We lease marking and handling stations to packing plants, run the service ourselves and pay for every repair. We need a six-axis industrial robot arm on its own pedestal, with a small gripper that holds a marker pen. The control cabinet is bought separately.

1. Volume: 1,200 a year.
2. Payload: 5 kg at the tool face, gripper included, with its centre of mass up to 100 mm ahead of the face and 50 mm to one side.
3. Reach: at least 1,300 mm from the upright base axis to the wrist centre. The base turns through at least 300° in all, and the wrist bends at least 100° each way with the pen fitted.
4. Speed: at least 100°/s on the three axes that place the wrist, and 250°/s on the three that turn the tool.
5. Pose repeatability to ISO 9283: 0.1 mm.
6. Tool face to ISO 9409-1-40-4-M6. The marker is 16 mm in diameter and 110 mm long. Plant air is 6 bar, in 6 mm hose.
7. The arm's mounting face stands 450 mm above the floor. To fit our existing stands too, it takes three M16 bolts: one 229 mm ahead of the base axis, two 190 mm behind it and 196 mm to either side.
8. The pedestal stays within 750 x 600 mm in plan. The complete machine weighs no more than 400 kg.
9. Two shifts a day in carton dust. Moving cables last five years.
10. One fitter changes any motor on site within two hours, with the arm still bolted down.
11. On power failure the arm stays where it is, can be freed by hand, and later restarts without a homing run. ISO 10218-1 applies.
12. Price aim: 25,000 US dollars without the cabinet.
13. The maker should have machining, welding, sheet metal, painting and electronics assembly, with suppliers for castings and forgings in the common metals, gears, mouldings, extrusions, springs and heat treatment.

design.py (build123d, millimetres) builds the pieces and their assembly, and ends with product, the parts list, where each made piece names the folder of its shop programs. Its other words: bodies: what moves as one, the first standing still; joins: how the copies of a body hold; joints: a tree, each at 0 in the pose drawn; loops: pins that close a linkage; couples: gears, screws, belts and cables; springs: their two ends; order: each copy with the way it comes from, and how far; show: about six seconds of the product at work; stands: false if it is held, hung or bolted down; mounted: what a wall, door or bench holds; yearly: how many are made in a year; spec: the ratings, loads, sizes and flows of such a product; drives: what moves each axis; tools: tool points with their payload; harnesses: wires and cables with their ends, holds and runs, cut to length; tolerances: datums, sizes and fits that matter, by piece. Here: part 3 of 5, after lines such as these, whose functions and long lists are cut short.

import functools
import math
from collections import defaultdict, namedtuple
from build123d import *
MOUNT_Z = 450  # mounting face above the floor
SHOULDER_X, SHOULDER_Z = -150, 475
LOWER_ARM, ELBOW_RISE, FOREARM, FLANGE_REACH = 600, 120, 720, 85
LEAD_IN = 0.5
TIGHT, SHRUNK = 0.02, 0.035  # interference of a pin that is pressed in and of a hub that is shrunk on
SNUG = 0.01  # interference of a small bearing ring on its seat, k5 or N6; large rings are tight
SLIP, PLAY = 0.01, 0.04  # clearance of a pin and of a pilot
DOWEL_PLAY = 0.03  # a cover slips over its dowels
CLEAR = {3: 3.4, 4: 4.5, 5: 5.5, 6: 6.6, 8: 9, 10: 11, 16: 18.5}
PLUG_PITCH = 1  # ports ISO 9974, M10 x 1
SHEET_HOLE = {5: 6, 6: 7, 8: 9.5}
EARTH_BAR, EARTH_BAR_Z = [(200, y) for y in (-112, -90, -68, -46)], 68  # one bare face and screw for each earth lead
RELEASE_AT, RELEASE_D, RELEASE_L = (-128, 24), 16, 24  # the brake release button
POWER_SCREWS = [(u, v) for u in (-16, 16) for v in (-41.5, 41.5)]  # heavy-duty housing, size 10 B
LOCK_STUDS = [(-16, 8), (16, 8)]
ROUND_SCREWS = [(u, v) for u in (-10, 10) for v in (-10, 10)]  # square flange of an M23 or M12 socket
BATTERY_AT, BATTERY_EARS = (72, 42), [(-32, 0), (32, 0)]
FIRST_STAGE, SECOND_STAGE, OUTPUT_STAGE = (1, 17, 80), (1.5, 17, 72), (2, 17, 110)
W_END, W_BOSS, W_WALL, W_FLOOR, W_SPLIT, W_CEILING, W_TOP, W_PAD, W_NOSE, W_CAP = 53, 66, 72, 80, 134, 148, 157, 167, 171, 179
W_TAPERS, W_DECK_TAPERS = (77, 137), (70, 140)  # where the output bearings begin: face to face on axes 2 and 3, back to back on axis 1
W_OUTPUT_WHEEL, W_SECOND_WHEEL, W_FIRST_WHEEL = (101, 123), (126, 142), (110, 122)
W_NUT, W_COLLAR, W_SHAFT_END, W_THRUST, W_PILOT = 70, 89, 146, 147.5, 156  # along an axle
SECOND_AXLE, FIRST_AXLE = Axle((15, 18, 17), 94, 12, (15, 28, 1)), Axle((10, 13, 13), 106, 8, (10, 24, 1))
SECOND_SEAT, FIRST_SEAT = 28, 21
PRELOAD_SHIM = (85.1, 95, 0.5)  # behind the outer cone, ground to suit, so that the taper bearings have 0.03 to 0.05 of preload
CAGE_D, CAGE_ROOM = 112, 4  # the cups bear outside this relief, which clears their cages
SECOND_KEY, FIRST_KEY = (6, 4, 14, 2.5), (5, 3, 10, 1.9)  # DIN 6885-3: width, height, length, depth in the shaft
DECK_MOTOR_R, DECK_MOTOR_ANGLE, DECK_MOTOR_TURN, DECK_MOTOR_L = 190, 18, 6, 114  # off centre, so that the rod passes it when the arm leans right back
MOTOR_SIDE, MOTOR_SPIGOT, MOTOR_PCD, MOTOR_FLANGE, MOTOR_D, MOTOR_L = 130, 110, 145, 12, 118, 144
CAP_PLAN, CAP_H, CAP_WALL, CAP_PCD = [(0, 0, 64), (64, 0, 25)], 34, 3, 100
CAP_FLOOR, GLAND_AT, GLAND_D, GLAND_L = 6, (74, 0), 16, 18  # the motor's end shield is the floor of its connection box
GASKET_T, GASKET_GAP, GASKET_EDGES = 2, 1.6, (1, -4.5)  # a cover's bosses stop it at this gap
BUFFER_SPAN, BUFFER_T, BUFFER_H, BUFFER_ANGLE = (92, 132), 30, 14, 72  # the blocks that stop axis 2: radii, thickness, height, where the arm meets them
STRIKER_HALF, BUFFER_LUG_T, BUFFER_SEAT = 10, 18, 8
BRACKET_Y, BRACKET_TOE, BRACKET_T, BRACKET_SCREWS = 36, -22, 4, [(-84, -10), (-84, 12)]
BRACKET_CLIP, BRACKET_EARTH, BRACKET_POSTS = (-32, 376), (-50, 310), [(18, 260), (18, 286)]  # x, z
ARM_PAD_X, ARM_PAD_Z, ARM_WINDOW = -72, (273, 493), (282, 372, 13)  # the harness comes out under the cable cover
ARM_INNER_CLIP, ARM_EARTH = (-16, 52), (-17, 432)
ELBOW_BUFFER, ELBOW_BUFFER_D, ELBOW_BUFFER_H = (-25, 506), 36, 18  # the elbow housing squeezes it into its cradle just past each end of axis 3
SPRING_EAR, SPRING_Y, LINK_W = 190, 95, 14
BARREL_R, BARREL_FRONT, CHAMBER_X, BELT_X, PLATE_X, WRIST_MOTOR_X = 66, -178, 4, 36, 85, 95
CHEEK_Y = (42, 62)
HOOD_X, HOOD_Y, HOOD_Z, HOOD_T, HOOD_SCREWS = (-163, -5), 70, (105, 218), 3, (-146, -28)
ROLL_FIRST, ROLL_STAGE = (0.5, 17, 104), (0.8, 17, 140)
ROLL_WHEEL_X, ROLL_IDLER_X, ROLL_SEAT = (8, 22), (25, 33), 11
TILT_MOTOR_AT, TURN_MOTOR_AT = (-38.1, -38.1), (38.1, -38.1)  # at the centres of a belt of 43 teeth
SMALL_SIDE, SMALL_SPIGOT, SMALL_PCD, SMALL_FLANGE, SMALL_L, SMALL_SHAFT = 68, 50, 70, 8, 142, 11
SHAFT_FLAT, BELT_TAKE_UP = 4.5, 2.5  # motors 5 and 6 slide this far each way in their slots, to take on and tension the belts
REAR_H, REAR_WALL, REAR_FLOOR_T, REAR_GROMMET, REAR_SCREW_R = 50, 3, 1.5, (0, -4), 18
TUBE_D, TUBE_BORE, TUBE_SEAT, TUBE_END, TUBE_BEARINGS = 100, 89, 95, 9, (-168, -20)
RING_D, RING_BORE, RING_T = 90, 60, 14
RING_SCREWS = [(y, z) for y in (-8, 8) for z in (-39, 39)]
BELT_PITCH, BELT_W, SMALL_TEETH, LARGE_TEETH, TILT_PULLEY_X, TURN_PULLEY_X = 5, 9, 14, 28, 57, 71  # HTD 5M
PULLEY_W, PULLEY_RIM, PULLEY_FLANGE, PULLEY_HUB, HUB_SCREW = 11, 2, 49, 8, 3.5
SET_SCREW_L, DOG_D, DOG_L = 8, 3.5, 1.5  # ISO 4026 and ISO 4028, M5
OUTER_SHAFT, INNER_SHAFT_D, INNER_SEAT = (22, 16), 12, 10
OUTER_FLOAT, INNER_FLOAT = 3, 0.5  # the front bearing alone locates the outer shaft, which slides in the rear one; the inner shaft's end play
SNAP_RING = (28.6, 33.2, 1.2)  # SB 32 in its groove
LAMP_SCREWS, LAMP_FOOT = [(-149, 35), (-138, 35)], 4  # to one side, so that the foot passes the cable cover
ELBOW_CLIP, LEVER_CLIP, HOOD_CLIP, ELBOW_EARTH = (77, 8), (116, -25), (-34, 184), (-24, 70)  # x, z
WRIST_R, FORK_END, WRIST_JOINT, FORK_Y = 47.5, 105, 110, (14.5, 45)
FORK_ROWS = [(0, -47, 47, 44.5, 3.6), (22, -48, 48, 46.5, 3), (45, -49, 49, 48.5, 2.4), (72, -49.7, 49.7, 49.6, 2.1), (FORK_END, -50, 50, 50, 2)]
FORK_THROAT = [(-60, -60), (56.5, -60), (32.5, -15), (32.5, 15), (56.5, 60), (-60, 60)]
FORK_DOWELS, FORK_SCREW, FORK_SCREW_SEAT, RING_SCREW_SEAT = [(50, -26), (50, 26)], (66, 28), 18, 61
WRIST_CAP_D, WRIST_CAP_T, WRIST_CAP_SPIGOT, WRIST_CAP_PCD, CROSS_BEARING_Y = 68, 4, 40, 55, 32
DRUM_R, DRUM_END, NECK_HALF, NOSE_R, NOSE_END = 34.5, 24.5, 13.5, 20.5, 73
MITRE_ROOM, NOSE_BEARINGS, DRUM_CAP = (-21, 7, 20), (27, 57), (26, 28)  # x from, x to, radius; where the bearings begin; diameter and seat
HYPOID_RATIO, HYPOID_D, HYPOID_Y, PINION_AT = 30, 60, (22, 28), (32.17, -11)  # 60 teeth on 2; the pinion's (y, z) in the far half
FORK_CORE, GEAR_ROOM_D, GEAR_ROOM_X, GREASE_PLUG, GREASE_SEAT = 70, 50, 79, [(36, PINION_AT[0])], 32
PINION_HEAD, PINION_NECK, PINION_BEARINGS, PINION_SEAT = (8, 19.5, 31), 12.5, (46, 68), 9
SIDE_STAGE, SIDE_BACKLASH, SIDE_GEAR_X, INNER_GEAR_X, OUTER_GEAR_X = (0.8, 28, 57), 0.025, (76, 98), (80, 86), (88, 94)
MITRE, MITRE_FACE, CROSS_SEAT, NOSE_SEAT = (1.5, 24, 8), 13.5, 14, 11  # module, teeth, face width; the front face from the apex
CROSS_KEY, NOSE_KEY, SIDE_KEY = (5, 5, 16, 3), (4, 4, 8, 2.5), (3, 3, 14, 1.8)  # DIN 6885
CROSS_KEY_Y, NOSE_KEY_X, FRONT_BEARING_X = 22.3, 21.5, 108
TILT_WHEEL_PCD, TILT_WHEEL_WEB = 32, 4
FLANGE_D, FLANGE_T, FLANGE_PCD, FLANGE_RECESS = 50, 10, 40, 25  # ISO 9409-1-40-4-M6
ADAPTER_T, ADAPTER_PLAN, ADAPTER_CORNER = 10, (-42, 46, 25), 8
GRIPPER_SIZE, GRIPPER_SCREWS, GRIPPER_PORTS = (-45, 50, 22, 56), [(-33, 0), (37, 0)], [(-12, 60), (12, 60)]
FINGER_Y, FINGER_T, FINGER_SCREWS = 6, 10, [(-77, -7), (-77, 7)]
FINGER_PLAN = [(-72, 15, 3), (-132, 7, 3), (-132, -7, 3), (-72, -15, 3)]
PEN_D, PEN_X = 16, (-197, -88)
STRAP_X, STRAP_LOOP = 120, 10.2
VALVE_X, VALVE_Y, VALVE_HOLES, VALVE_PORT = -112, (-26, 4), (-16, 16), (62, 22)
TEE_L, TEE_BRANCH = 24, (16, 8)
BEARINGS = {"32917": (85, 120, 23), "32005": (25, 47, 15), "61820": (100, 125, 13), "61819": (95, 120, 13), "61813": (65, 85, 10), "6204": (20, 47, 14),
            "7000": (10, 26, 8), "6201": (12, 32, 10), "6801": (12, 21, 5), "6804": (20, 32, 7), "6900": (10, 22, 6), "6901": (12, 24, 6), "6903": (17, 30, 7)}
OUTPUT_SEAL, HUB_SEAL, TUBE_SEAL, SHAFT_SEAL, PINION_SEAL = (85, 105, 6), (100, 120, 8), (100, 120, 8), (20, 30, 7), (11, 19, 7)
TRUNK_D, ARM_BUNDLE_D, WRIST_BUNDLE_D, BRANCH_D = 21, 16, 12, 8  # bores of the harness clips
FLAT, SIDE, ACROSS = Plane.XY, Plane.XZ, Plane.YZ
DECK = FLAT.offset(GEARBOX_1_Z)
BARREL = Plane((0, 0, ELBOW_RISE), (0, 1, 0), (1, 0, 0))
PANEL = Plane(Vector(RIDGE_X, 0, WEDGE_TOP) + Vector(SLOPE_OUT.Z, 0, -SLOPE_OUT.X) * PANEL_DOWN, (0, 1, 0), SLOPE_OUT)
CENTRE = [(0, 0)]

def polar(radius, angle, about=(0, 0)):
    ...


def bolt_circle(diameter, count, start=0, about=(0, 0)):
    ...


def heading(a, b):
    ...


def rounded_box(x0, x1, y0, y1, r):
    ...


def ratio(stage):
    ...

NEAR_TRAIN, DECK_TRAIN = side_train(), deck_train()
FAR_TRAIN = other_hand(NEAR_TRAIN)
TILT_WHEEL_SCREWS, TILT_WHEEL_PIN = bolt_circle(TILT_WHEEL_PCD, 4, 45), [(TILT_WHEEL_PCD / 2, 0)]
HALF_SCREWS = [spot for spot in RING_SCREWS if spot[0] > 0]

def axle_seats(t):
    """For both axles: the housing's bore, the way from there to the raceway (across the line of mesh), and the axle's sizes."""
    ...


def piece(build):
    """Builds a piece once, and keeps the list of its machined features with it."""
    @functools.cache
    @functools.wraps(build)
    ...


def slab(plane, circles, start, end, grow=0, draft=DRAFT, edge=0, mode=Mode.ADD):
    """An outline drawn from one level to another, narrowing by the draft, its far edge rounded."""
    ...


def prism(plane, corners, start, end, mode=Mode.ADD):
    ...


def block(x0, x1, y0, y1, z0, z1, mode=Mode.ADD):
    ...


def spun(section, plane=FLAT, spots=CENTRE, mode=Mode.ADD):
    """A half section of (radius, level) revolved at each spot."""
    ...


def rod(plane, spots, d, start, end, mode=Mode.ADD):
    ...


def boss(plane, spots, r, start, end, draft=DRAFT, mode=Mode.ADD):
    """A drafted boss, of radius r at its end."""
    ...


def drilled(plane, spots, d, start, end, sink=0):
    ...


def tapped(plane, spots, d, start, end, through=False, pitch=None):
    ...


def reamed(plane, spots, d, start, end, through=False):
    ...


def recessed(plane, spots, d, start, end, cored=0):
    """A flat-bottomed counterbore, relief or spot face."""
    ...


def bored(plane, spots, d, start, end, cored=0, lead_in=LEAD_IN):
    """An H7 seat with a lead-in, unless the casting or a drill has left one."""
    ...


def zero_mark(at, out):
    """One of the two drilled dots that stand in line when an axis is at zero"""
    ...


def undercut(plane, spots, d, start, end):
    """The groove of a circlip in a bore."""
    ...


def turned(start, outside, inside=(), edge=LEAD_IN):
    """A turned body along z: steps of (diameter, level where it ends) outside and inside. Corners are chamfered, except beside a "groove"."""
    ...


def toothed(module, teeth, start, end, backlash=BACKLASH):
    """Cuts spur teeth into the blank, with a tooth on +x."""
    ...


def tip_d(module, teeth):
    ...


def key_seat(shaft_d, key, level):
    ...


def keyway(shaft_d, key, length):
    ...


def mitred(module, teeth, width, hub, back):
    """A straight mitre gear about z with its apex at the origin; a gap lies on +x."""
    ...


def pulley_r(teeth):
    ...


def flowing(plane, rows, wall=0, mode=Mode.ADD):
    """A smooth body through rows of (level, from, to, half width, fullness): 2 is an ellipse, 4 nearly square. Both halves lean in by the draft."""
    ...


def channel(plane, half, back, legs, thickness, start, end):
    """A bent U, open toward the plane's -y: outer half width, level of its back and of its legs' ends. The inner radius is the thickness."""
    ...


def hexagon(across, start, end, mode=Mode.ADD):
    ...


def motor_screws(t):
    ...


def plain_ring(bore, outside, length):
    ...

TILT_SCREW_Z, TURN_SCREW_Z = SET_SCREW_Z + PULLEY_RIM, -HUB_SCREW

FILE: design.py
@piece
def make_outer_drive_shaft():
    (bore, _, width), face = BEARINGS["6804"], FOREARM + TILT_PULLEY_X + PULLEY_W
    with BuildPart() as part:
        turned(OUTER_GEAR_X[1], [(bore + SNUG, FRONT_BEARING_X + width), (OUTER_SHAFT[0], FOREARM + TUBE_END - OUTER_FLOAT), (bore - SLIP, face - 6)], [(OUTER_SHAFT[1], face - 6)], edge=0.3)
        for plane in (ACROSS, SIDE):  # for the dog points of the pulley's screws
            drilled(plane, [(0, face - TILT_SCREW_Z)], DOG_D, 10, 7)
    return part.part


@piece
def make_inner_drive_shaft():
    face = FOREARM + TURN_PULLEY_X + PULLEY_W
    with BuildPart() as part:
        turned(INNER_GEAR_X[0], [(INNER_SEAT + SHRUNK, OUTER_GEAR_X[0]), (INNER_SHAFT_D, face + PULLEY_HUB)], edge=0.3)
        for plane in (ACROSS, SIDE):
            drilled(plane, [(0, face - TURN_SCREW_Z)], DOG_D, INNER_SHAFT_D / 2, 4)
    return part.part


@piece
def make_valve_hood():
    with BuildPart() as part:
        channel(ACROSS, HOOD_Y + HOOD_T, HOOD_Z[1], HOOD_Z[0], HOOD_T, *HOOD_X)
        rod(SIDE, [(x, ELBOW_RISE) for x in HOOD_SCREWS], SHEET_HOLE[8], -80, 80, Mode.SUBTRACT)
        tapped(FLAT, [(VALVE_X + x, y) for x in VALVE_HOLES for y in VALVE_Y], 3, HOOD_Z[1], HOOD_Z[1] - HOOD_T, through=True)
        drilled(SIDE, [HOOD_CLIP], CLEAR[5], -HOOD_Y - HOOD_T, 1 - HOOD_Y)
    return part.part


# ---------------------------------------------------------------- wrist and tool

def fork_casting(stock=0, hollow=True):
    """The far half of the fork; the near half is the same piece, turned over."""
    with BuildPart() as relief:  # the round nose swings here
        prism(SIDE, FORK_THROAT, -NOSE_R - 1.5, 0)
        rod(SIDE, CENTRE, 2 * WRIST_R + 1, -30, 0, Mode.SUBTRACT)
    with BuildPart() as part:
        with BuildSketch(SIDE):
            Circle(WRIST_R)
        extrude(amount=FORK_Y[1] + 2, both=True)
        fillet(part.edges().filter_by(GeomType.CIRCLE), 11)
        flowing(Plane((0, 0, 0), (0, 0, 1), (1, 0, 0)), FORK_ROWS)
        if stock:
            rod(ACROSS, CENTRE, TUBE_D - 0.6, FORK_END, FORK_END + stock)
        block(-60, 120, -60, -stock, -60, 60, Mode.SUBTRACT)
        if hollow:
            prism(SIDE, FORK_THROAT, -FORK_Y[0], 5, Mode.SUBTRACT)
            rod(SIDE, CENTRE, BEARINGS["61813"][1] + 2, -FORK_Y[0], 5, Mode.SUBTRACT)
            add(relief.part, mode=Mode.SUBTRACT)
            rod(SIDE, CENTRE, FORK_CORE, 1.5 - CROSS_BEARING_Y, 0, Mode.SUBTRACT)
            boss(SIDE, CENTRE, BEARINGS["61813"][1] / 2 - 0.5, -FORK_Y[0], -FORK_Y[0] - 1.2, draft=45, mode=Mode.SUBTRACT)  # the bearing's lead-in
    return part.part

@piece
def make_wrist_fork():
    (_, outside, width), (_, small, small_width), (x, z) = BEARINGS["61813"], BEARINGS["7000"], FORK_SCREW
    groove = PINION_BEARINGS[1] + small_width
    with BuildPart() as part:
        add(fork_casting())
        bored(SIDE, CENTRE, outside, -FORK_Y[0], -FORK_Y[0] - width, cored=FORK_CORE, lead_in=0)
        recessed(SIDE, CENTRE, outside - 5, -FORK_Y[0] - width, 0.5 - CROSS_BEARING_Y)
        reamed(SIDE, FORK_DOWELS[:1], 6, 0, -8.5)
        reamed(SIDE, FORK_DOWELS[1:], 6 + DOWEL_PLAY, 0, -8.5)
        tapped(SIDE, [(x, -z)], 6, 0, -14)
        recessed(SIDE, [FORK_SCREW], 11, -46, -FORK_SCREW_SEAT)
        drilled(SIDE, [FORK_SCREW], CLEAR[6], 0, -FORK_SCREW_SEAT - 0.5)
        recessed(SIDE, CENTRE, WRIST_CAP_D + 1, -50, -FORK_Y[1])
        bored(SIDE, CENTRE, WRIST_CAP_SPIGOT, -FORK_Y[1], 1 - CROSS_BEARING_Y)
        tapped(SIDE, bolt_circle(WRIST_CAP_PCD, 4), 4, -FORK_Y[1], 0.5 - CROSS_BEARING_Y, through=True)
        bored(ACROSS, [PINION_AT], small, FORK_END, PINION_BEARINGS[0])
        recessed(ACROSS, [PINION_AT], small - 4, PINION_BEARINGS[0], PINION_BEARINGS[0] - 1)
        drilled(ACROSS, [PINION_AT], PINION_NECK + 0.5, PINION_BEARINGS[0] - 1, PINION_HEAD[1])
        undercut(ACROSS, [PINION_AT], 27.2, groove + 1.2, groove)  # for the bevelled circlip
        recessed(ACROSS, CENTRE, GEAR_ROOM_D, FORK_END, GEAR_ROOM_X)
        recessed(ACROSS, HALF_SCREWS, 9.5, 15, RING_SCREW_SEAT)
        drilled(ACROSS, HALF_SCREWS, CLEAR[5], FORK_END, RING_SCREW_SEAT - 0.5)
        recessed(FLAT, GREASE_PLUG, 15, -46, -GREASE_SEAT)
        tapped(FLAT, GREASE_PLUG, 10, -GREASE_SEAT, 10 - GREASE_SEAT, pitch=PLUG_PITCH)
        drilled(FLAT, GREASE_PLUG, 5, 12 - GREASE_SEAT, PINION_AT[1])
        zero_mark((0, FORK_Y[0] + 4, -WRIST_R), (0, 0, -1))
    return part.part


@piece
def make_wrist_cap():
    (_, outside, width), start, end = BEARINGS["6201"], CROSS_BEARING_Y, FORK_Y[1] + WRIST_CAP_T
    with BuildPart() as part:
        turned(start, [(WRIST_CAP_SPIGOT - 0.02, FORK_Y[1]), (WRIST_CAP_D, end)], [(outside, start + width), (outside - 6, FORK_Y[1]), (outside, end)])
        drilled(FLAT, bolt_circle(WRIST_CAP_PCD, 4), CLEAR[4], end, FORK_Y[1] - 0.5, sink=9)
    return part.part


@piece
def make_bearing_plate():
    """Shuts the fork's gear room, centres the fork on the tube and carries the long shafts"""
    (_, outside, width), start = BEARINGS["6804"], FORK_END - 3
    groove, end = FRONT_BEARING_X + width, FRONT_BEARING_X + width + 4
    with BuildPart() as part:
        turned(start, [(GEAR_ROOM_D - PLAY, FORK_END), (TUBE_D, WRIST_JOINT), (RING_BORE - PLAY, end)], [(outside - 4, FRONT_BEARING_X), (outside, end)])
        undercut(FLAT, CENTRE, SNAP_RING[1], groove + SNAP_RING[2] + 0.1, groove)
        drilled(FLAT, RING_SCREWS, CLEAR[5], WRIST_JOINT, FORK_END - 0.5)
    return part.part


def tilt_body_casting(stock=0, hollow=True):
    """A drum that fills the fork, with a flat neck and a round nose. The room for the mitre gears opens to the near side."""
    (x0, x1, r), journal = MITRE_ROOM, BEARINGS["61813"][0] + SNUG
    with BuildPart() as nose:
        spun([(0, -20), (NOSE_R, -20), (NOSE_R - 1, -NOSE_END), (NOSE_R - 1, -NOSE_END - 2), (0, -NOSE_END - 2)], ACROSS)
        block(-NOSE_END - stock, -90, -30, 30, -30, 30, Mode.SUBTRACT)
        for side in (1, -1):
            rod(SIDE, CENTRE, 2 * WRIST_R + 3, side * NECK_HALF, side * 30, Mode.SUBTRACT)
    with BuildPart() as part:
        half = [(DRUM_R, FORK_Y[0] + stock), (journal / 2 + stock, FORK_Y[0] + stock), (journal / 2 + stock, DRUM_END + stock - LEAD_IN),
                (journal / 2 + stock - LEAD_IN, DRUM_END + stock), (0, DRUM_END + stock)]
        spun([(radius, -y) for radius, y in half[::-1]] + half, SIDE)
        add(nose.part)
        if hollow:
            rod(ACROSS, CENTRE, 2 * r, x0, x1, Mode.SUBTRACT)
            block(x0, x1, -30, 0, -r, r, Mode.SUBTRACT)
            rod(SIDE, CENTRE, 2 * r + 1, -8, 30, Mode.SUBTRACT)
    return part.part


@piece
def make_tilt_body():
    (rear, front), (cap, seat) = NOSE_BEARINGS, DRUM_CAP
    with BuildPart() as part:
        add(tilt_body_casting())
        bored(ACROSS, CENTRE, BEARINGS["6903"][1], -NOSE_END, -front)
        recessed(ACROSS, CENTRE, 26, -front, 1 - front)
        drilled(ACROSS, CENTRE, 19, 1 - front, -rear)
        bored(ACROSS, CENTRE, cap, DRUM_R, seat)
        drilled(ACROSS, CENTRE, cap - 1, seat, 3 - rear)
        bored(ACROSS, CENTRE, BEARINGS["6901"][1], seat, -rear - BEARINGS["6901"][2], lead_in=0)
        bored(SIDE, CENTRE, HYPOID_D, -DRUM_END, -HYPOID_Y[0])
        drilled(SIDE, CENTRE, 18, -HYPOID_Y[0], -6)
        tapped(SIDE, TILT_WHEEL_SCREWS, 4, -HYPOID_Y[0], 8 - HYPOID_Y[0])
        reamed(SIDE, TILT_WHEEL_PIN, 4, -HYPOID_Y[0], 6.5 - HYPOID_Y[0])
        recessed(SIDE, CENTRE, HYPOID_D + 1, DRUM_END, HYPOID_Y[0] - 0.5, cored=40)
        zero_mark((0, NECK_HALF - 3, -DRUM_R), (0, 0, -1))
        zero_mark((4 - NOSE_END, 0, 1 - NOSE_R), (0, 0, -1))
    return part.part


@piece
def make_cross_shaft():
    """Its z points to the near side."""
    bore, _, width = BEARINGS["6201"]
    with BuildPart() as part:
        turned(-CROSS_BEARING_Y - width, [(bore + SNUG, 1 - CROSS_BEARING_Y), (16, MITRE_FACE), (CROSS_SEAT + TIGHT, CROSS_BEARING_Y - 1), (bore + SNUG, CROSS_BEARING_Y + width)], edge=0.3)
        key_seat(CROSS_SEAT, CROSS_KEY, CROSS_KEY_Y)
    return part.part


@piece
def make_pinion_spacer():
    _, outside, width = BEARINGS["7000"]
    return plain_ring(outside - 5, outside - 0.2, PINION_BEARINGS[1] - PINION_BEARINGS[0] - width)


@piece
def make_side_gear():
    """It meshes with the inner shaft's gear, or, turned end for end, with the outer one's"""
    (module, teeth, _), length = SIDE_STAGE, SIDE_GEAR_X[1] - SIDE_GEAR_X[0]
    start, end = (x - SIDE_GEAR_X[0] for x in INNER_GEAR_X)
    with BuildPart() as part:
        turned(0, [(15, start), (tip_d(module, teeth), end), (15, length)], [(PINION_SEAT, length)], edge=0.3)
        keyway(PINION_SEAT, SIDE_KEY, length)
        toothed(module, teeth, start, end, SIDE_BACKLASH)
    return part.part


@piece
def make_inner_shaft_gear():
    (module, _, teeth), (start, end) = SIDE_STAGE, INNER_GEAR_X
    with BuildPart() as part:
        turned(start, [(tip_d(module, teeth), end), (14.6, OUTER_GEAR_X[0])], [(INNER_SEAT, OUTER_GEAR_X[0])], edge=0.3)
        toothed(module, teeth, start, end, SIDE_BACKLASH)
    return part.part


@piece
def make_outer_shaft_gear():
    (module, _, teeth), (start, end), (_, outside, width) = SIDE_STAGE, OUTER_GEAR_X, BEARINGS["6801"]
    with BuildPart() as part:
        turned(start, [(tip_d(module, teeth), end), (27, FRONT_BEARING_X - 1), (23.6, FRONT_BEARING_X)],
               [(outside - SNUG, start + width), (17.5, end), (BEARINGS["6804"][0] - TIGHT, FRONT_BEARING_X)], edge=0.3)
        toothed(module, teeth, start, end, SIDE_BACKLASH)
    return part.part


@piece
def make_tool_flange():
    rear, front = BEARINGS["6901"], BEARINGS["6903"]
    with BuildPart() as part:
        turned(MITRE_FACE - 5, [(8, MITRE_FACE), (6.2, MITRE_FACE + 2.5, "groove"), (NOSE_SEAT + TIGHT, NOSE_BEARINGS[0] + 0.3), (rear[0] + SNUG, NOSE_BEARINGS[0] + rear[2]),
                                (15, NOSE_BEARINGS[0] + rear[2] + 1), (front[0] + SNUG, NOSE_BEARINGS[1] + front[2]), (SHAFT_SEAL[0], FLANGE_REACH - FLANGE_T), (FLANGE_D, FLANGE_REACH)])
        key_seat(NOSE_SEAT, NOSE_KEY, NOSE_KEY_X)
        bored(FLAT, CENTRE, FLANGE_RECESS, FLANGE_REACH, FLANGE_REACH - 5)
        tapped(FLAT, bolt_circle(FLANGE_PCD, 4, 45), 6, FLANGE_REACH, FLANGE_REACH - FLANGE_T, through=True)
        reamed(FLAT, [(FLANGE_PCD / 2, 0)], 6, FLANGE_REACH, FLANGE_REACH - FLANGE_T, through=True)
        zero_mark((-FLANGE_D / 2, 0, FLANGE_REACH - FLANGE_T + 3), (-1, 0, 0))
    return part.part


@piece
def make_tool_adapter():
    low, high, half = ADAPTER_PLAN
    with BuildPart() as part:
        slab(FLAT, rounded_box(low, high, -half, half, ADAPTER_CORNER), 0, ADAPTER_T, draft=0)
        recessed(FLAT, bolt_circle(FLANGE_PCD, 4, 45), 11, ADAPTER_T, 3.5)
        drilled(FLAT, bolt_circle(FLANGE_PCD, 4, 45), CLEAR[6], 3.5, -0.5)
        reamed(FLAT, [(FLANGE_PCD / 2, 0)], 6, ADAPTER_T, 0, through=True)
        tapped(FLAT, GRIPPER_SCREWS, 5, ADAPTER_T, 0, through=True)
    return part.part


@piece
def make_gripper_finger():
    with BuildPart() as part:
        slab(FLAT, FINGER_PLAN, FINGER_Y, FINGER_Y + FINGER_T, draft=0)
        rod(ACROSS, CENTRE, PEN_D, -140, -60, Mode.SUBTRACT)
        tapped(FLAT, FINGER_SCREWS, 4, FINGER_Y + FINGER_T, FINGER_Y, through=True)
    return part.part


# ---------------------------------------------------------------- bought parts
# Seals, sealing caps, keys and dowels (m6) are drawn without the oversize that holds them in their seats

CAP_HEAD = {3: (5.5, 2.5), 4: (7, 3), 5: (8.5, 4), 6: (10, 5), 8: (13, 6), 10: (16, 8)}  # ISO 4762: head, key
BUTTON_HEAD = {5: (9.5, 2.75, 3), 8: (14, 4.4, 5)}  # ISO 7380: head, height, key


def shank(d, length):
    return [(0, -length), (d / 2 - 0.4, -length), (d / 2, 0.4 - length), (d / 2, 0)]


def annulus(bore, outside, start, end, mode=Mode.ADD):
    spun([(bore / 2, start), (outside / 2, start), (outside / 2, end), (bore / 2, end)], mode=mode)


@piece
def make_cap_screw(d, length):
    head, key = CAP_HEAD[d]
    with BuildPart() as part:
        spun([*shank(d, length), (head / 2, 0), (head / 2, 0.9 * d), (0.45 * head, d), (0, d)])
        hexagon(key, 0.45 * d, d, Mode.SUBTRACT)
    return part.part


@piece
def make_button_screw(d, length):
    head, height, key = BUTTON_HEAD[d]
    with BuildPart() as part:
        spun([*shank(d, length), (head / 2, 0), (head / 2, 0.2 * height), (0.4 * head, 0.65 * height), (0.65 * key, height), (0, height)])
        hexagon(key, 0.4 * height, height, Mode.SUBTRACT)
    return part.part


@piece
def make_countersunk_screw(d, length):
    with BuildPart() as part:
        spun([*shank(d, length)[:-1], (d / 2, -0.62 * d), (1.12 * d, 0), (0, 0)])
        hexagon(2.5, -0.44 * d, 0, Mode.SUBTRACT)
    return part.part


@piece
def make_set_screw(d, length):
    with BuildPart() as part:
        spun([*shank(d, length), (0, 0)])
        hexagon(d / 2, -d / 2, 0, Mode.SUBTRACT)
    return part.part


@piece
def make_dog_screw():
    with BuildPart() as part:
        spun([*shank(5, SET_SCREW_L - DOG_L), (0, 0)])
        rod(FLAT, CENTRE, DOG_D - PLAY, -SET_SCREW_L, -DOG_L)
        hexagon(2.5, -2.5, 0, Mode.SUBTRACT)
    return part.part


@piece
def make_foot_bolt():
    with BuildPart() as part:
        spun([*shank(16, 110), (0, 0)])
        hexagon(24, 0, 10)
    return part.part


@piece
def make_nut(d, across, height):
    with BuildPart() as part:
        hexagon(across, 0, height)
        rod(FLAT, CENTRE, d, 0, height, Mode.SUBTRACT)
    return part.part


@piece
def make_screw_plug():
    with BuildPart() as part:
        spun([*shank(10, 8), (7, 0), (7, 4), (0, 4)])
        hexagon(5, -1, 4, Mode.SUBTRACT)
    return part.part


@piece
def make_hex_spacer(d, across, height, stud):
    with BuildPart() as part:
        spun([*shank(d, stud), (0, 0)])
        hexagon(across, 0, height)
        rod(FLAT, CENTRE, d, height - 2 * d, height, Mode.SUBTRACT)
    return part.part


@piece
def make_washer(bore, outside, thickness):
    with BuildPart() as part:
        annulus(bore, outside, 0, thickness)
    return part.part


@piece
def make_circlip(bore, outside, thickness):
    with BuildPart() as part:
        annulus(bore, outside, 0, thickness)
        block(0, outside, -bore / 10, bore / 10, 0, thickness, Mode.SUBTRACT)
    return part.part


@piece
def make_dowel(d, length):
    with BuildPart() as part:
        turned(0, [(d, length)], edge=d / 10)
    return part.part


@piece
def make_key(width, height, length, _):
    with BuildPart() as part:
        with BuildSketch():
            SlotOverall(length, width, rotation=90)
        extrude(amount=height)
    return part.part


def race_d(size):
    bore, outside, _ = BEARINGS[size]
    return bore + 0.32 * (outside - bore)


def raceway(size, play, mode):
    bore, outside, width = BEARINGS[size]
    r, depth = race_d(size) / 2 + play, 0.08 * (outside - bore)
    spun([(r + 0.2, width / 2 - depth - 0.2), (r + 0.2, width / 2 + depth + 0.2), (r - depth, width / 2)], mode=mode)


@piece
def make_inner_ring(size):
    bore, _, width = BEARINGS[size]
    with BuildPart() as part:
        turned(0, [(race_d(size), width)], [(bore, width)], edge=0.3)
        raceway(size, 0, Mode.SUBTRACT)
    return part.part


@piece
def make_outer_ring(size):
    _, outside, width = BEARINGS[size]
    with BuildPart() as part:
        turned(0, [(outside, width)], [(race_d(size) + 0.1, width)], edge=0.3)
        raceway(size, 0.05, Mode.ADD)
    return part.part


@piece
def make_lip_seal(bore, outside, width):
    r, rim = bore / 2, outside / 2
    with BuildPart() as part:
        spun([(rim, 0.5), (rim, width), (r + 1, width), (r, 2), (r, 1), (r + 1.5, 1), (r + 1.7, width - 1.5), (rim - 1.2, width - 1.5), (rim - 1.2, 0.5)])
    return part.part


@piece
def make_sealing_cap(d, height, wall):
    with BuildPart() as part:
        turned(0, [(d, height)])
        rod(FLAT, CENTRE, d - 2 * wall, 0, height - wall, Mode.SUBTRACT)
    return part.part


@piece
def make_o_ring(bore, cord):
    with BuildPart() as part:
        Torus((bore + cord) / 2, cord / 2)
    return part.part


@piece
def make_needle_cage(bore, outside, width):
    return plain_ring(bore, outside, width)


@piece
def make_earth_stud():
    with BuildPart() as part:
        turned(0, [(5, 12)], edge=0.3)
    return part.part


def buffer_hole(height):
    """A buffer's screw only keeps it in place: it stands free in this hole."""
    spun([(0, 0), (5, 0), (5, BUFFER_SEAT), (8, BUFFER_SEAT), (8, height), (0, height)], mode=Mode.SUBTRACT)


@piece
def make_buffer_block(x, y, height):
    with BuildPart() as part:
        slab(FLAT, rounded_box(-x / 2, x / 2, -y / 2, y / 2, 2), 0, height, draft=0)
        buffer_hole(height)
    return part.part


@piece
def make_shoulder_buffer():
    return make_buffer_block(BUFFER_SPAN[1] - BUFFER_SPAN[0], BUFFER_T, BUFFER_H)


@piece
def make_elbow_buffer():
    with BuildPart() as part:
        turned(0, [(ELBOW_BUFFER_D, ELBOW_BUFFER_H)], edge=1)
        buffer_hole(ELBOW_BUFFER_H)
    return part.part


@piece
def make_breather():
    with BuildPart() as part:
        spun([*shank(5, 5), (3, 0), (3, 5), (0, 5)])
        hexagon(8, 0, 3.5)
    return part.part


def hypoid_ring(bore):
    """A hypoid wheel up to the face of its teeth, which aren't drawn"""
    back, face = HYPOID_Y
    turned(back, [(HYPOID_D - SLIP, face)], [(bore, back + TILT_WHEEL_WEB), (42, face)], edge=0.3)


@piece
def make_tilt_wheel():
    with BuildPart() as part:
        hypoid_ring(20)
        rod(FLAT, TILT_WHEEL_SCREWS, CLEAR[4], *HYPOID_Y, Mode.SUBTRACT)
        rod(FLAT, TILT_WHEEL_PIN, 4 + SLIP, *HYPOID_Y, Mode.SUBTRACT)
    return part.part


@piece
def make_turn_wheel():
    with BuildPart() as part:
        hypoid_ring(CROSS_SEAT)
        annulus(CROSS_SEAT, 26, HYPOID_Y[0] + 1, CROSS_BEARING_Y - 1)
        keyway(CROSS_SEAT, CROSS_KEY, CROSS_BEARING_Y)
    return part.part


@piece
def make_hypoid_pinion():
    (head, tip, neck), (start, end) = PINION_HEAD, SIDE_GEAR_X
    with BuildPart() as part:
        turned(tip, [(head, neck), (PINION_NECK, PINION_BEARINGS[0]), (BEARINGS["7000"][0], start - 0.5), (PINION_SEAT - SLIP, end - 1), (8, end + 5)], edge=0.3)
        key_seat(PINION_SEAT, SIDE_KEY, (start + end) / 2)
    return part.part


def mitre_gear(bore, key, hub, back):
    with BuildPart() as part:
        mitred(*MITRE, hub, back)
        rod(FLAT, CENTRE, bore, 0, back, Mode.SUBTRACT)
        keyway(bore, key, back)
    return part.part


@piece
def make_cross_mitre_gear():
    return mitre_gear(CROSS_SEAT, CROSS_KEY, 26, HYPOID_Y[0])


@piece
def make_nose_mitre_gear():
    return mitre_gear(NOSE_SEAT, NOSE_KEY, 22, NOSE_BEARINGS[0] - 1)


@piece
def make_cable_gland():
    with BuildPart() as part:
        turned(-CAP_FLOOR - 2, [(GLAND_D, 1), (18, GLAND_L)], edge=1)
        for start, end in ((0, 3), (7, 14)):
            hexagon(19, start, end)
        rod(FLAT, CENTRE, BRANCH_D, -CAP_FLOOR - 2, GLAND_L, Mode.SUBTRACT)
        rod(FLAT, CENTRE, 12, -CAP_FLOOR - 2, 7, Mode.SUBTRACT)
    return part.part


@piece
def make_release_button():
    """The button lies sunk in its bezel, so that a knock doesn't press it."""
    with BuildPart() as part:
        turned(-RELEASE_L, [(RELEASE_D, 0), (RELEASE_D + 4, 5)])
        rod(FLAT, CENTRE, RELEASE_D - 1, 2, 5, Mode.SUBTRACT)
    return part.part


@piece
def make_air_tee():
    """Its stem plugs into a valve's fitting; the branch points along +x."""
    with BuildPart() as part:
        turned(-10, [(6, 0), (11, TEE_L)])
        rod(ACROSS, [(0, TEE_BRANCH[1])], 10, 0, TEE_BRANCH[0])
        rod(FLAT, CENTRE, 4, -10, TEE_L, Mode.SUBTRACT)
        rod(ACROSS, [(0, TEE_BRANCH[1])], 3.8, 0, TEE_BRANCH[0], Mode.SUBTRACT)
    return part.part


def socket_blocks(spots, start, end):
    """Housings of a motor's power and resolver sockets."""
    for x, y in spots:
        block(x - 5, x + 5, y - 10, y + 10, start, end)


MAIN_SOCKETS, SMALL_SOCKETS = [(-20, -11), (-20, 11)], [(-8, 0), (8, 0)]


@piece
def make_main_motor_stator(length):
    half, brake, resolver = MOTOR_SIDE / 2, length - 52, length - 24
    with BuildPart() as part:
        slab(FLAT, rounded_box(-half, half, -half, half, 15), 0, MOTOR_FLANGE, draft=0)
        turned(-3, [(MOTOR_SPIGOT - 0.02, 1), (MOTOR_D - 4, 24), (MOTOR_D, brake + 4), (MOTOR_D - 2, brake + 6), (MOTOR_D, length)])
        slab(FLAT, CAP_PLAN, length - CAP_FLOOR, length, GASKET_EDGES[0], draft=0)
        rod(FLAT, [GLAND_AT], GLAND_D, length - CAP_FLOOR, length, Mode.SUBTRACT)
        spun([(0, -3), (11.05, -3), (11.05, 16), (32.5, 16), (32.5, brake), (42, brake), (42, resolver), (26, resolver), (26, length - 6), (0, length - 6)], mode=Mode.SUBTRACT)
        annulus(MOTOR_SPIGOT + 5.3, MOTOR_SPIGOT + 10.7, 0, 1.6, Mode.SUBTRACT)
        rod(FLAT, bolt_circle(MOTOR_PCD, 4, 45), CLEAR[8], 0, MOTOR_FLANGE, Mode.SUBTRACT)
        rod(FLAT, bolt_circle(CAP_PCD, 4, 45), 12, length, length + GASKET_GAP)
        rod(FLAT, bolt_circle(CAP_PCD, 4, 45), 5, length - 14, length + GASKET_GAP, Mode.SUBTRACT)
        socket_blocks(MAIN_SOCKETS, length, length + 14)
    return part.part


@piece
def make_main_motor_rotor(length):
    module, teeth, _ = FIRST_STAGE
    start, end = W_FIRST_WHEEL[0] - W_PAD - 2, W_FIRST_WHEEL[1] - W_PAD + 4
    with BuildPart() as part:
        turned(start, [(tip_d(module, teeth), end), (22, 18), (64, length - 54), (16, length - 8)])
        toothed(module, teeth, start, end)
    return part.part


@piece
def make_wrist_motor_stator(slots):
    """The flange of a motor that drives a belt has slots, at this angle."""
    half = SMALL_SIDE / 2
    square = rounded_box(-half, half, -half, half, 13)
    with BuildPart() as part:
        slab(FLAT, square, 0, SMALL_L, draft=0)
        for x, y in bolt_circle(SMALL_PCD, 4, 45):
            slab(FLAT, [(x, y, 7), (1.6 * x, 1.6 * y, 16)], SMALL_FLANGE, SMALL_L, draft=0, mode=Mode.SUBTRACT)
        rod(FLAT, [polar(aside, turn + 90, polar(half + 0.5, turn)) for turn in range(0, 360, 90) for aside in (-7, 0, 7)], 4, 18, 112, Mode.SUBTRACT)  # between the cooling ribs
        for seam in (16, 112):
            annulus(SMALL_SIDE - 3, 100, seam, seam + 2, Mode.SUBTRACT)
        rod(FLAT, CENTRE, SMALL_SPIGOT - 0.02, -3, 0)
        r, front = SMALL_SHAFT / 2 + 0.05, 22
        spun([(0, -3), (r, -3), (r, front), (17.5, front), (17.5, 98), (23, 98), (23, 120), (13.25, 120), (13.25, 137), (0, 137)], mode=Mode.SUBTRACT)
        for spot in bolt_circle(SMALL_PCD, 4, 45):
            ends = bolt_circle(2 * BELT_TAKE_UP, 2, slots, spot) if slots else [spot]
            slab(FLAT, [(*end, CLEAR[5] / 2) for end in ends], 0, SMALL_FLANGE, draft=0, mode=Mode.SUBTRACT)
        rod(FLAT, [(0, REAR_SCREW_R)], 5, SMALL_L - 13, SMALL_L, Mode.SUBTRACT)
        socket_blocks(SMALL_SOCKETS, SMALL_L, SMALL_L + 2)
    return part.part


@piece
def make_roll_motor_rotor():
    module, teeth, _ = ROLL_FIRST
    start, end = ROLL_IDLER_X[0] - WRIST_MOTOR_X - 1, ROLL_IDLER_X[1] - WRIST_MOTOR_X + 2
    with BuildPart() as part:
        turned(start, [(tip_d(module, teeth), end), (SMALL_SHAFT, 24), (34, 96), (9, 135)], edge=0.3)
        toothed(module, teeth, start, end)
    return part.part


@piece
def make_belt_motor_rotor():
    start = TILT_PULLEY_X - WRIST_MOTOR_X
    with BuildPart() as part:
        turned(start, [(SMALL_SHAFT, 24), (34, 96), (9, 135)], edge=0.3)
        block(SHAFT_FLAT, 10, -10, 10, start, -4, Mode.SUBTRACT)
    return part.part


@piece
def make_toothed_belt():
    pulleys = [(0, 0, pulley_r(LARGE_TEETH)), (math.hypot(*TILT_MOTOR_AT), 0, pulley_r(SMALL_TEETH))]
    with BuildPart() as part:
        slab(FLAT, pulleys, 0, BELT_W, grow=1.6, draft=0)
        slab(FLAT, pulleys, 0, BELT_W, draft=0, mode=Mode.SUBTRACT)  # its teeth are left off
    return part.part


@piece
def make_link_head():
    """Rod end ISO 12240-4, size 10; its shank points along +y."""
    with BuildPart() as part:
        turned(-5.25, [(29, 5.25)], edge=1)
        rod(SIDE, CENTRE, 10, -12, -48)
        Sphere(9.55, mode=Mode.SUBTRACT)
    return part.part


@piece
def make_link_ball():
    with BuildPart() as part:
        Sphere(9.5)
        annulus(10, 20, -LINK_W / 2, LINK_W / 2, Mode.INTERSECT)
    return part.part


def clip_eye(d):
    """Where a bundle lies in its clip, from the clip's screw."""
    return Pos(0, d / 2 + 8, d / 2 + 1.5)


@piece
def make_cable_clip(d):
    eye = [tuple(clip_eye(d).position)[1:]]
    with BuildPart() as part:
        rod(ACROSS, eye, d + 3, -6, 6)
        block(-6, 6, -6, eye[0][0] - 1, 0, 2)
        rod(ACROSS, eye, d, -6, 6, Mode.SUBTRACT)
        rod(FLAT, CENTRE, 5.3, 0, 2, Mode.SUBTRACT)
    return part.part


STRAP_EYE = (0, (TUBE_D + STRAP_LOOP) / 2 + 1.5)


@piece
def make_hose_strap():
    with BuildPart() as part:
        for grow, mode in ((2.6, Mode.ADD), (0, Mode.SUBTRACT)):
            rod(ACROSS, CENTRE, TUBE_D + grow, -2.5, 2.5, mode)
            rod(ACROSS, [STRAP_EYE], STRAP_LOOP + grow, -2.5, 2.5, mode)
    return part.part


@piece
def make_power_socket():
    with BuildPart() as part:
        slab(FLAT, rounded_box(-21.5, 21.5, -46.5, 46.5, 4), 0, 4, draft=0)
        slab(FLAT, rounded_box(-21, 21, -36.5, 36.5, 5), 4, 29, draft=0)
        slab(FLAT, rounded_box(-17, 17, -32, 32, 3), 0, -8, draft=0)
        for side in (-1, 1):
            block(side * 21, side * 24, -30, 30, 14, 28)  # locking levers
            for end in (-1, 1):
                slab(ACROSS, [(end * 22, 21, 6), (end * (LOCK_STUDS[1][0] + 7.5), 39, 3)], side * 22, side * 24.5, draft=0)
        rod(FLAT, POWER_SCREWS, CLEAR[4], 0, 4, Mode.SUBTRACT)
    return part.part


@piece
def make_power_plug():
    with BuildPart() as part:
        slab(FLAT, rounded_box(-21.5, 21.5, -36.5, 36.5, 7), 0, 58, edge=4)
        rod(ACROSS, LOCK_STUDS, 6, -25, 25)
        spun([(0, 30), (15, 30), (15, 46), (13, 46), (13, 58), (10, 62), (0, 62)], SIDE, [(0, 36)])
    return part.part


@piece
def make_round_socket(back_d, thread_d, height):
    with BuildPart() as part:
        slab(FLAT, rounded_box(-13.5, 13.5, -13.5, 13.5, 3), 0, 3, draft=0)
        turned(-10, [(back_d, 1), (thread_d, height)])
        rod(FLAT, ROUND_SCREWS, CLEAR[3], 0, 3, Mode.SUBTRACT)
    return part.part


@piece
def make_round_plug():
    with BuildPart() as part:
        turned(8, [(28, 30), (25, 96)], edge=2)
        spun([(0, 0), (10, 0), (10, 30), (7, 36), (0, 36)], SIDE, [(0, 82)])
        rod(FLAT, CENTRE, 22, 8, 20, Mode.SUBTRACT)
    return part.part


@piece
def make_user_plug():
    """A low, angled M12 plug behind the power plug"""
    with BuildPart() as part:
        turned(7, [(15, 20), (13, 40)], edge=1)
        spun([(0, 0), (6, 0), (6, 22), (4.5, 28), (0, 28)], SIDE, [(0, 32)])
        rod(FLAT, CENTRE, 12, 7, 15, Mode.SUBTRACT)
    return part.part


@piece
def make_air_inlet():
    with BuildPart() as part:
        turned(-16, [(12, 14)], [(4, 14)])
        annulus(12, 18, 0, 4)
    return part.part


@piece
def make_battery_pack():
    with BuildPart() as part:
        slab(FLAT, rounded_box(-26.5, 26.5, -15, 15, 4), 0, 16, draft=0, edge=3)
        slab(FLAT, [(*ear, 5) for ear in BATTERY_EARS], 0, 3, draft=0)
        rod(FLAT, BATTERY_EARS, CLEAR[3], 0, 3, Mode.SUBTRACT)
    return part.part


@piece
def make_solenoid_valve():
    """Air comes in at the rear fitting, goes to the gripper by the front one, and leaves by the silencer on top."""
    x, z = VALVE_PORT
    with BuildPart() as part:
        block(-26, 26, -9, 9, 0, 27)
        for side in (-1, 1):
            block(side * 26, side * 50, -8, 8, 4, 34)
            rod(ACROSS, [(0, z)], 11, side * 50, side * x)
        rod(ACROSS, [(0, z)], 6, x - 10, x, Mode.SUBTRACT)
        spun([(0, 27), (5.5, 27), (5.5, 31), (3.5, 41), (0, 41)])
        rod(FLAT, [(x, 0) for x in VALVE_HOLES], CLEAR[3], 0, 27, Mode.SUBTRACT)
    return part.part


@piece
def make_signal_lamp():
    with BuildPart() as part:
        slab(FLAT, rounded_box(-236, -201, -16, 16, 6), 13, -20, draft=0, edge=3)
        prism(SIDE, [(-226, -21), (-200, -21), (-200, -13)], -17, 17, Mode.SUBTRACT)  # slopes, to pass the cable cover at the stop of axis 3
        x, y = LAMP_SCREWS[1]
        prism(FLAT, [(-202, -8), (-180, y - 6), (x + 6, y - 6), (x + 6, y + 6), (-188, y + 6), (-208, 12)], -LAMP_FOOT, 0)
        rod(FLAT, LAMP_SCREWS, CLEAR[4], -LAMP_FOOT, 0, Mode.SUBTRACT)
    return part.part


JAW_X, JAW_STROKE, PORT_X = GRIPPER_SIZE[0] - 21, 5, 14


def jaw_guide(plane, start, end, play=0, mode=Mode.ADD):
    """The T of a jaw's slide"""
    half = [(0, 4 + play), (3 - play, 4 + play), (3 - play, 8 + play), (7 + play, 8 + play)]
    prism(plane, [(GRIPPER_SIZE[0] + x, way * y) for way in (-1, 1) for x, y in half[::-way]], start, end, mode)


@piece
def make_gripper_body():
    low, high, half, depth = GRIPPER_SIZE
    with BuildPart() as part:
        slab(ACROSS, rounded_box(-half, half, 0, depth, 3), low, high, draft=0)
        rod(FLAT, GRIPPER_SCREWS, CLEAR[5], 0, depth, Mode.SUBTRACT)
        rod(FLAT, GRIPPER_SCREWS, 9.5, depth - 5.5, depth, Mode.SUBTRACT)
        for way in (-1, 1):
            jaw_guide(Plane((0, 0, depth / 2), (1, 0, 0), (0, way, 0)), 1, FINGER_Y + FINGER_T + JAW_STROKE, 0.03, Mode.SUBTRACT)
        rod(ACROSS, GRIPPER_PORTS, 10, -6, PORT_X)  # elbow fittings
    return part.part


@piece
def make_gripper_jaw():
    outside = FINGER_Y + FINGER_T
    with BuildPart() as part:
        block(JAW_X, GRIPPER_SIZE[0], -12, 12, FINGER_Y, outside + 4)
        block(FINGER_SCREWS[0][0] - 5, JAW_X, -12, 12, outside, outside + 4)
        jaw_guide(FLAT, 3, outside)
        rod(FLAT, FINGER_SCREWS, CLEAR[4], outside, outside + 4, Mode.SUBTRACT)
    return part.part


@piece
def make_pen():
    tip, end = PEN_X
    with BuildPart() as part:
        spun([(0, tip), (1.5, tip), (4, tip + 14), (PEN_D / 2, tip + 26), (PEN_D / 2, end), (0, end)], ACROSS)
    return part.part


@piece
def make_grommet():
    with BuildPart() as part:
        spun([(6.7, 2), (11, 2), (11, 0), (9, 0), (9, -REAR_WALL), (9.7, -REAR_WALL), (9, -REAR_WALL - 2), (6.7, -REAR_WALL - 2)])
    return part.part


@piece
def make_motor_ring(bore, outside, width):
    """The brake or the resolver inside a servo motor."""
    with BuildPart() as part:
        turned(0, [(outside, width)], [(bore, width)])
    return part.part


# ---------------------------------------------------------------- where each copy goes, on which body and at which step
# Every screw and stud is set with thread locker, which also seals those that pass an oil wall; only the pivots' is listed, as glue
# The joint faces of the gearboxes take liquid sealant; axes 1 to 3 run in oil and axes 4 to 6 in grease
# The bottom plate is bedded in silicone sealant, with a bead round each foot; the measuring board is lacquered, and its plugs are packed with silicone grease
# The shims that set the hypoid and mitre meshes and the preload of the elbow, tube and wrist bearings are drawn at nominal size or left out

BASE = Pos(0, 0, MOUNT_Z)
AXIS_2 = BASE * Pos(SHOULDER_X, 0, SHOULDER_Z)
AXIS_3 = AXIS_2 * Pos(0, 0, LOWER_ARM)
AXIS_4 = AXIS_3 * BARREL.location
WRIST = AXIS_3 * Pos(-FOREARM, 0, ELBOW_RISE)
FORWARD = Plane((0, 0, 0), (0, 0, 1), (-1, 0, 0)).location
TOOL = WRIST * FORWARD * Pos(0, 0, FLANGE_REACH)
NEAR, FAR, REARWARD = SIDE.location, Rot(-90, 0, 0), ACROSS.location

PLATE = BASE * PANEL.location
# Each earth screw and stud stands on a face that is left bare of paint
BASE_EARTHS = [BASE * Pos(*spot, EARTH_BAR_Z) * Rot(180, 0, 0) for spot in EARTH_BAR]
LINK_EARTHS = [BASE * NEAR * Pos(*BRACKET_EARTH, -BRACKET_Y), AXIS_2 * REARWARD * Pos(*ARM_EARTH, ARM_PAD_X) * Rot(180, 0, 0),
               AXIS_3 * NEAR * Pos(*ELBOW_EARTH, -CHEEK_Y[1]) * Rot(180, 0, 0)]
GEARBOXES = {1: (BASE * DECK.location, DECK_TRAIN), 2: (AXIS_2 * FAR, FAR_TRAIN), 3: (AXIS_2 * NEAR, NEAR_TRAIN)}
UP, DOWN, FRONT, REAR, NEAR_SIDE, FAR_SIDE = (0, 0, 1), (0, 0, -1), (-1, 0, 0), (1, 0, 0), (0, -1, 0), (0, 1, 0)

PLACES, BODIES, JOINS, CLIPS = defaultdict(list), defaultdict(list), [], {}


def point(place, x=0, y=0, z=0):
    return [round(v, 3) for v in (place * Pos(x, y, z)).position]


def direction(place, x=0, y=0, z=1):
    return [round(v, 6) for v in (place * Pos(x, y, z)).position - place.position]


def on(frame, spots, level, way=1, turn=0):
    """Places at one level of a frame; way -1 turns them over."""
    return [frame * Pos(*spot, level) * Rot(0, 0, turn) * Rot(0 if way > 0 else 180, 0, 0) for spot in spots]


def copy_of(name, body, place):
    PLACES[name].append(place)
    BODIES[body].append(f"{name}-{len(PLACES[name])}")
    return BODIES[body][-1]


def join(a, b, how="press"):
    JOINS.append([a, b, how])


class Bench:
    """The steps of one sub-assembly. A copy comes in from its own +z side (1), from its -z side (-1), or from the side given."""

    def __init__(self, name):
        self.name, self.steps = name, []

    def step(self, names, place, way, travel, **more):
        coming = {"from": direction(place, z=way) if way in (1, -1) else way, "travel": travel}
        self.steps.append({"put": names, **(more or coming)})

    def put(self, name, body, places, way=1, travel=40, into=None, how="press", **more):
        places = places if isinstance(places, list) else [places]
        names = [copy_of(name, body, place) for place in places]
        self.step(names, places[0], way, travel, **more)
        for copy in names if into else ():
            join(copy, into, how)
        return names[0]

    def unit(self, parts, way=1, travel=40):
        """The parts of one bought unit, each as (name, body, place)."""
        names = [copy_of(*part) for part in parts]
        self.step(names, parts[0][2], way, travel)
        return names

    def bearing(self, size, frame, level, bodies, way=1, travel=40, shaft=None, housing=None):
        """A ring is pressed where its seat is named, and else slides. The cup and cone of a taper bearing go in together"""
        place = frame * Pos(0, 0, level)
        rings = self.unit([(f"Bearing {size} {ring} ring", body, place) for ring, body in zip(("inner", "outer"), bodies)], way, travel)
        for ring, seat in zip(rings, (shaft, housing)):
            if seat:
                join(ring, seat)
        return rings

    def key(self, name, body, shaft_place, radius, level, shaft):
        self.put(name, body, on(shaft_place * REARWARD, [(0, level)], radius), travel=10, into=shaft)

    def screws(self, size, body, places, kind="Cap", sunk=2):
        return self.put(f"{kind} screw {size}", body, places, travel=int(size.split("x")[1]) + sunk)

    def clip(self, hold, d, body, place):
        name = self.put(f"Cable clip {d}", body, place, travel=10)
        self.screws("M5x10", body, place * Pos(0, 0, 2), "Button")
        CLIPS[hold] = {"by": name, "at": point(place * clip_eye(d)), "along": direction(place, 1, 0, 0)}

    def mount(self, bench, way, travel, **more):
        self.steps.append({"group": bench.name, "steps": bench.steps})
        self.step(["@" + bench.name], None, way, travel, **more)


def meshing(stage, wheel_at, wheel_turn, pinion_at):
    """The turn of a pinion whose teeth lie in the gaps of its wheel."""
    line = heading(wheel_at, pinion_at)
    return (line + 180 + 180 / stage[1] - (wheel_turn - line) * ratio(stage)) % (360 / stage[1])


def main_motor_place(axis):
    frame, t = GEARBOXES[axis]
    return frame * Pos(*t.motor, W_PAD) * Rot(0, 0, t.motor_turn)


def shaft_turns(t):
    second = meshing(OUTPUT_STAGE, (0, 0), 0, t.second)
    first = meshing(SECOND_STAGE, t.second, second, t.first)
    return second, first, meshing(FIRST_STAGE, t.first, first, t.motor)


def main_motor(axis):
    """The name, copy number and length of an axis's motor."""
    return ("Deck", 1, DECK_MOTOR_L) if axis == 1 else ("Main", axis - 1, MOTOR_L)


def axle_places(axis):
    frame, t = GEARBOXES[axis]
    return [frame * Pos(*spot) * Rot(0, 0, turn) for spot, turn, _ in axle_seats(t)]


def fit_output_wheel(bench, axis, driven, housing):
    """The wheel of axis 2 or 3 goes in with both its bearings."""
    frame, _ = GEARBOXES[axis]
    bench.put("Output seal", "shoulder", on(frame, CENTRE, W_TAPERS[0] - CAGE_ROOM, -1), -1, 80, housing)
    output = Bench(f"output wheel {axis}")
    wheel = output.put("Output wheel", driven, frame)
    output.put("Preload shim", driven, on(frame, CENTRE, W_TAPERS[1] - PRELOAD_SHIM[2]))
    for level, way in zip(W_TAPERS, (-1, 1)):
        output.bearing("32917", frame, level, (driven, "shoulder"), way, 60, wheel)
    bench.mount(output, direction(frame), 120)


def fit_gear_train(bench, axis, housing):
    """The axles go in first; then the shafts go on one by one, each sliding into mesh."""
    frame, t = GEARBOXES[axis]
    for name, place in zip(("Second axle", "First axle"), axle_places(axis)):
        pin = Bench(f"{name.lower()} {axis}")
        pin.put(name, "shoulder", place)
        pin.put("Axle O-ring", "shoulder", place * Pos(0, 0, W_NUT + 6), -1, 20)
        bench.mount(pin, direction(frame), 90)
    second, first = (frame * Pos(*spot) * Rot(0, 0, turn) for spot, turn in zip(t[:2], shaft_turns(t)))
    for name, place, axle, key, seat_d, wheel_at, way in (("First", first, FIRST_AXLE, FIRST_KEY, FIRST_SEAT, W_FIRST_WHEEL, -1),
                                                          ("Second", second, SECOND_AXLE, SECOND_KEY, SECOND_SEAT, W_SECOND_WHEEL, 1)):
        gears = Bench(f"{name.lower()} shaft {axis}")
        shaft = gears.put(f"{name} shaft", gears.name, place)
        gears.key(f"{name} key", gears.name, place, seat_d / 2 - key[3], sum(wheel_at) / 2, shaft)
        gears.put(f"{name} wheel", gears.name, place * Pos(0, 0, wheel_at[0]), way, 50, shaft)
        bench.mount(gears, direction(frame), 100)
        for k in range(3):
            bench.put(f"{name} needle cage", gears.name, place * Pos(0, 0, axle.start + 0.5 + k * axle.cage[2]), travel=70)
    for name, place, axle in (("First", first, FIRST_AXLE), ("Second", second, SECOND_AXLE)):
        bench.put(f"{name} thrust washer", "shoulder", place * Pos(0, 0, W_THRUST - axle.washer[2] - 0.25))
    bench.put("Dowel 8x20", "shoulder", on(frame, t.dowels, W_SPLIT - 11.5), into=housing)


def set_meshes(bench, axis):
    """In the shut case: the second axle is turned and locked, and then the first."""
    bench.put("Thin nut M12", "shoulder", [on(place, CENTRE, W_NUT, -1)[0] for place in axle_places(axis)], travel=14)


def fit_main_motor(bench, axis):
    (frame, t), (name, _, length), place = GEARBOXES[axis], main_motor(axis), main_motor_place(axis)
    bench.put("Motor O-ring", "shoulder", place * Pos(0, 0, 0.8))
    motor = Bench(f"motor {axis}")
    stator, *_ = motor.unit([(f"{name} motor stator", "shoulder", place), (f"{name} motor rotor", f"rotor {axis}", on(frame, [t.motor], W_PAD, turn=shaft_turns(t)[2])[0]),
                             (f"{name} brake", "shoulder", place * Pos(0, 0, length - 50)), (f"{name} resolver", "shoulder", place * Pos(0, 0, length - 22))])
    motor.put("Cap gasket", "shoulder", place * Pos(0, 0, length), into=stator, how="glue")
    gland = on(place, [GLAND_AT], length - CAP_FLOOR, -1, 90)[0]
    CLIPS[f"gland {axis}"] = {"by": motor.put("Cable gland", "shoulder", gland, travel=12), "at": point(gland, z=12), "along": direction(gland)}
    bench.mount(motor, direction(frame), 80)
    bench.screws("M8x25", "shoulder", on(frame, motor_screws(t), W_PAD + MOTOR_FLANGE))
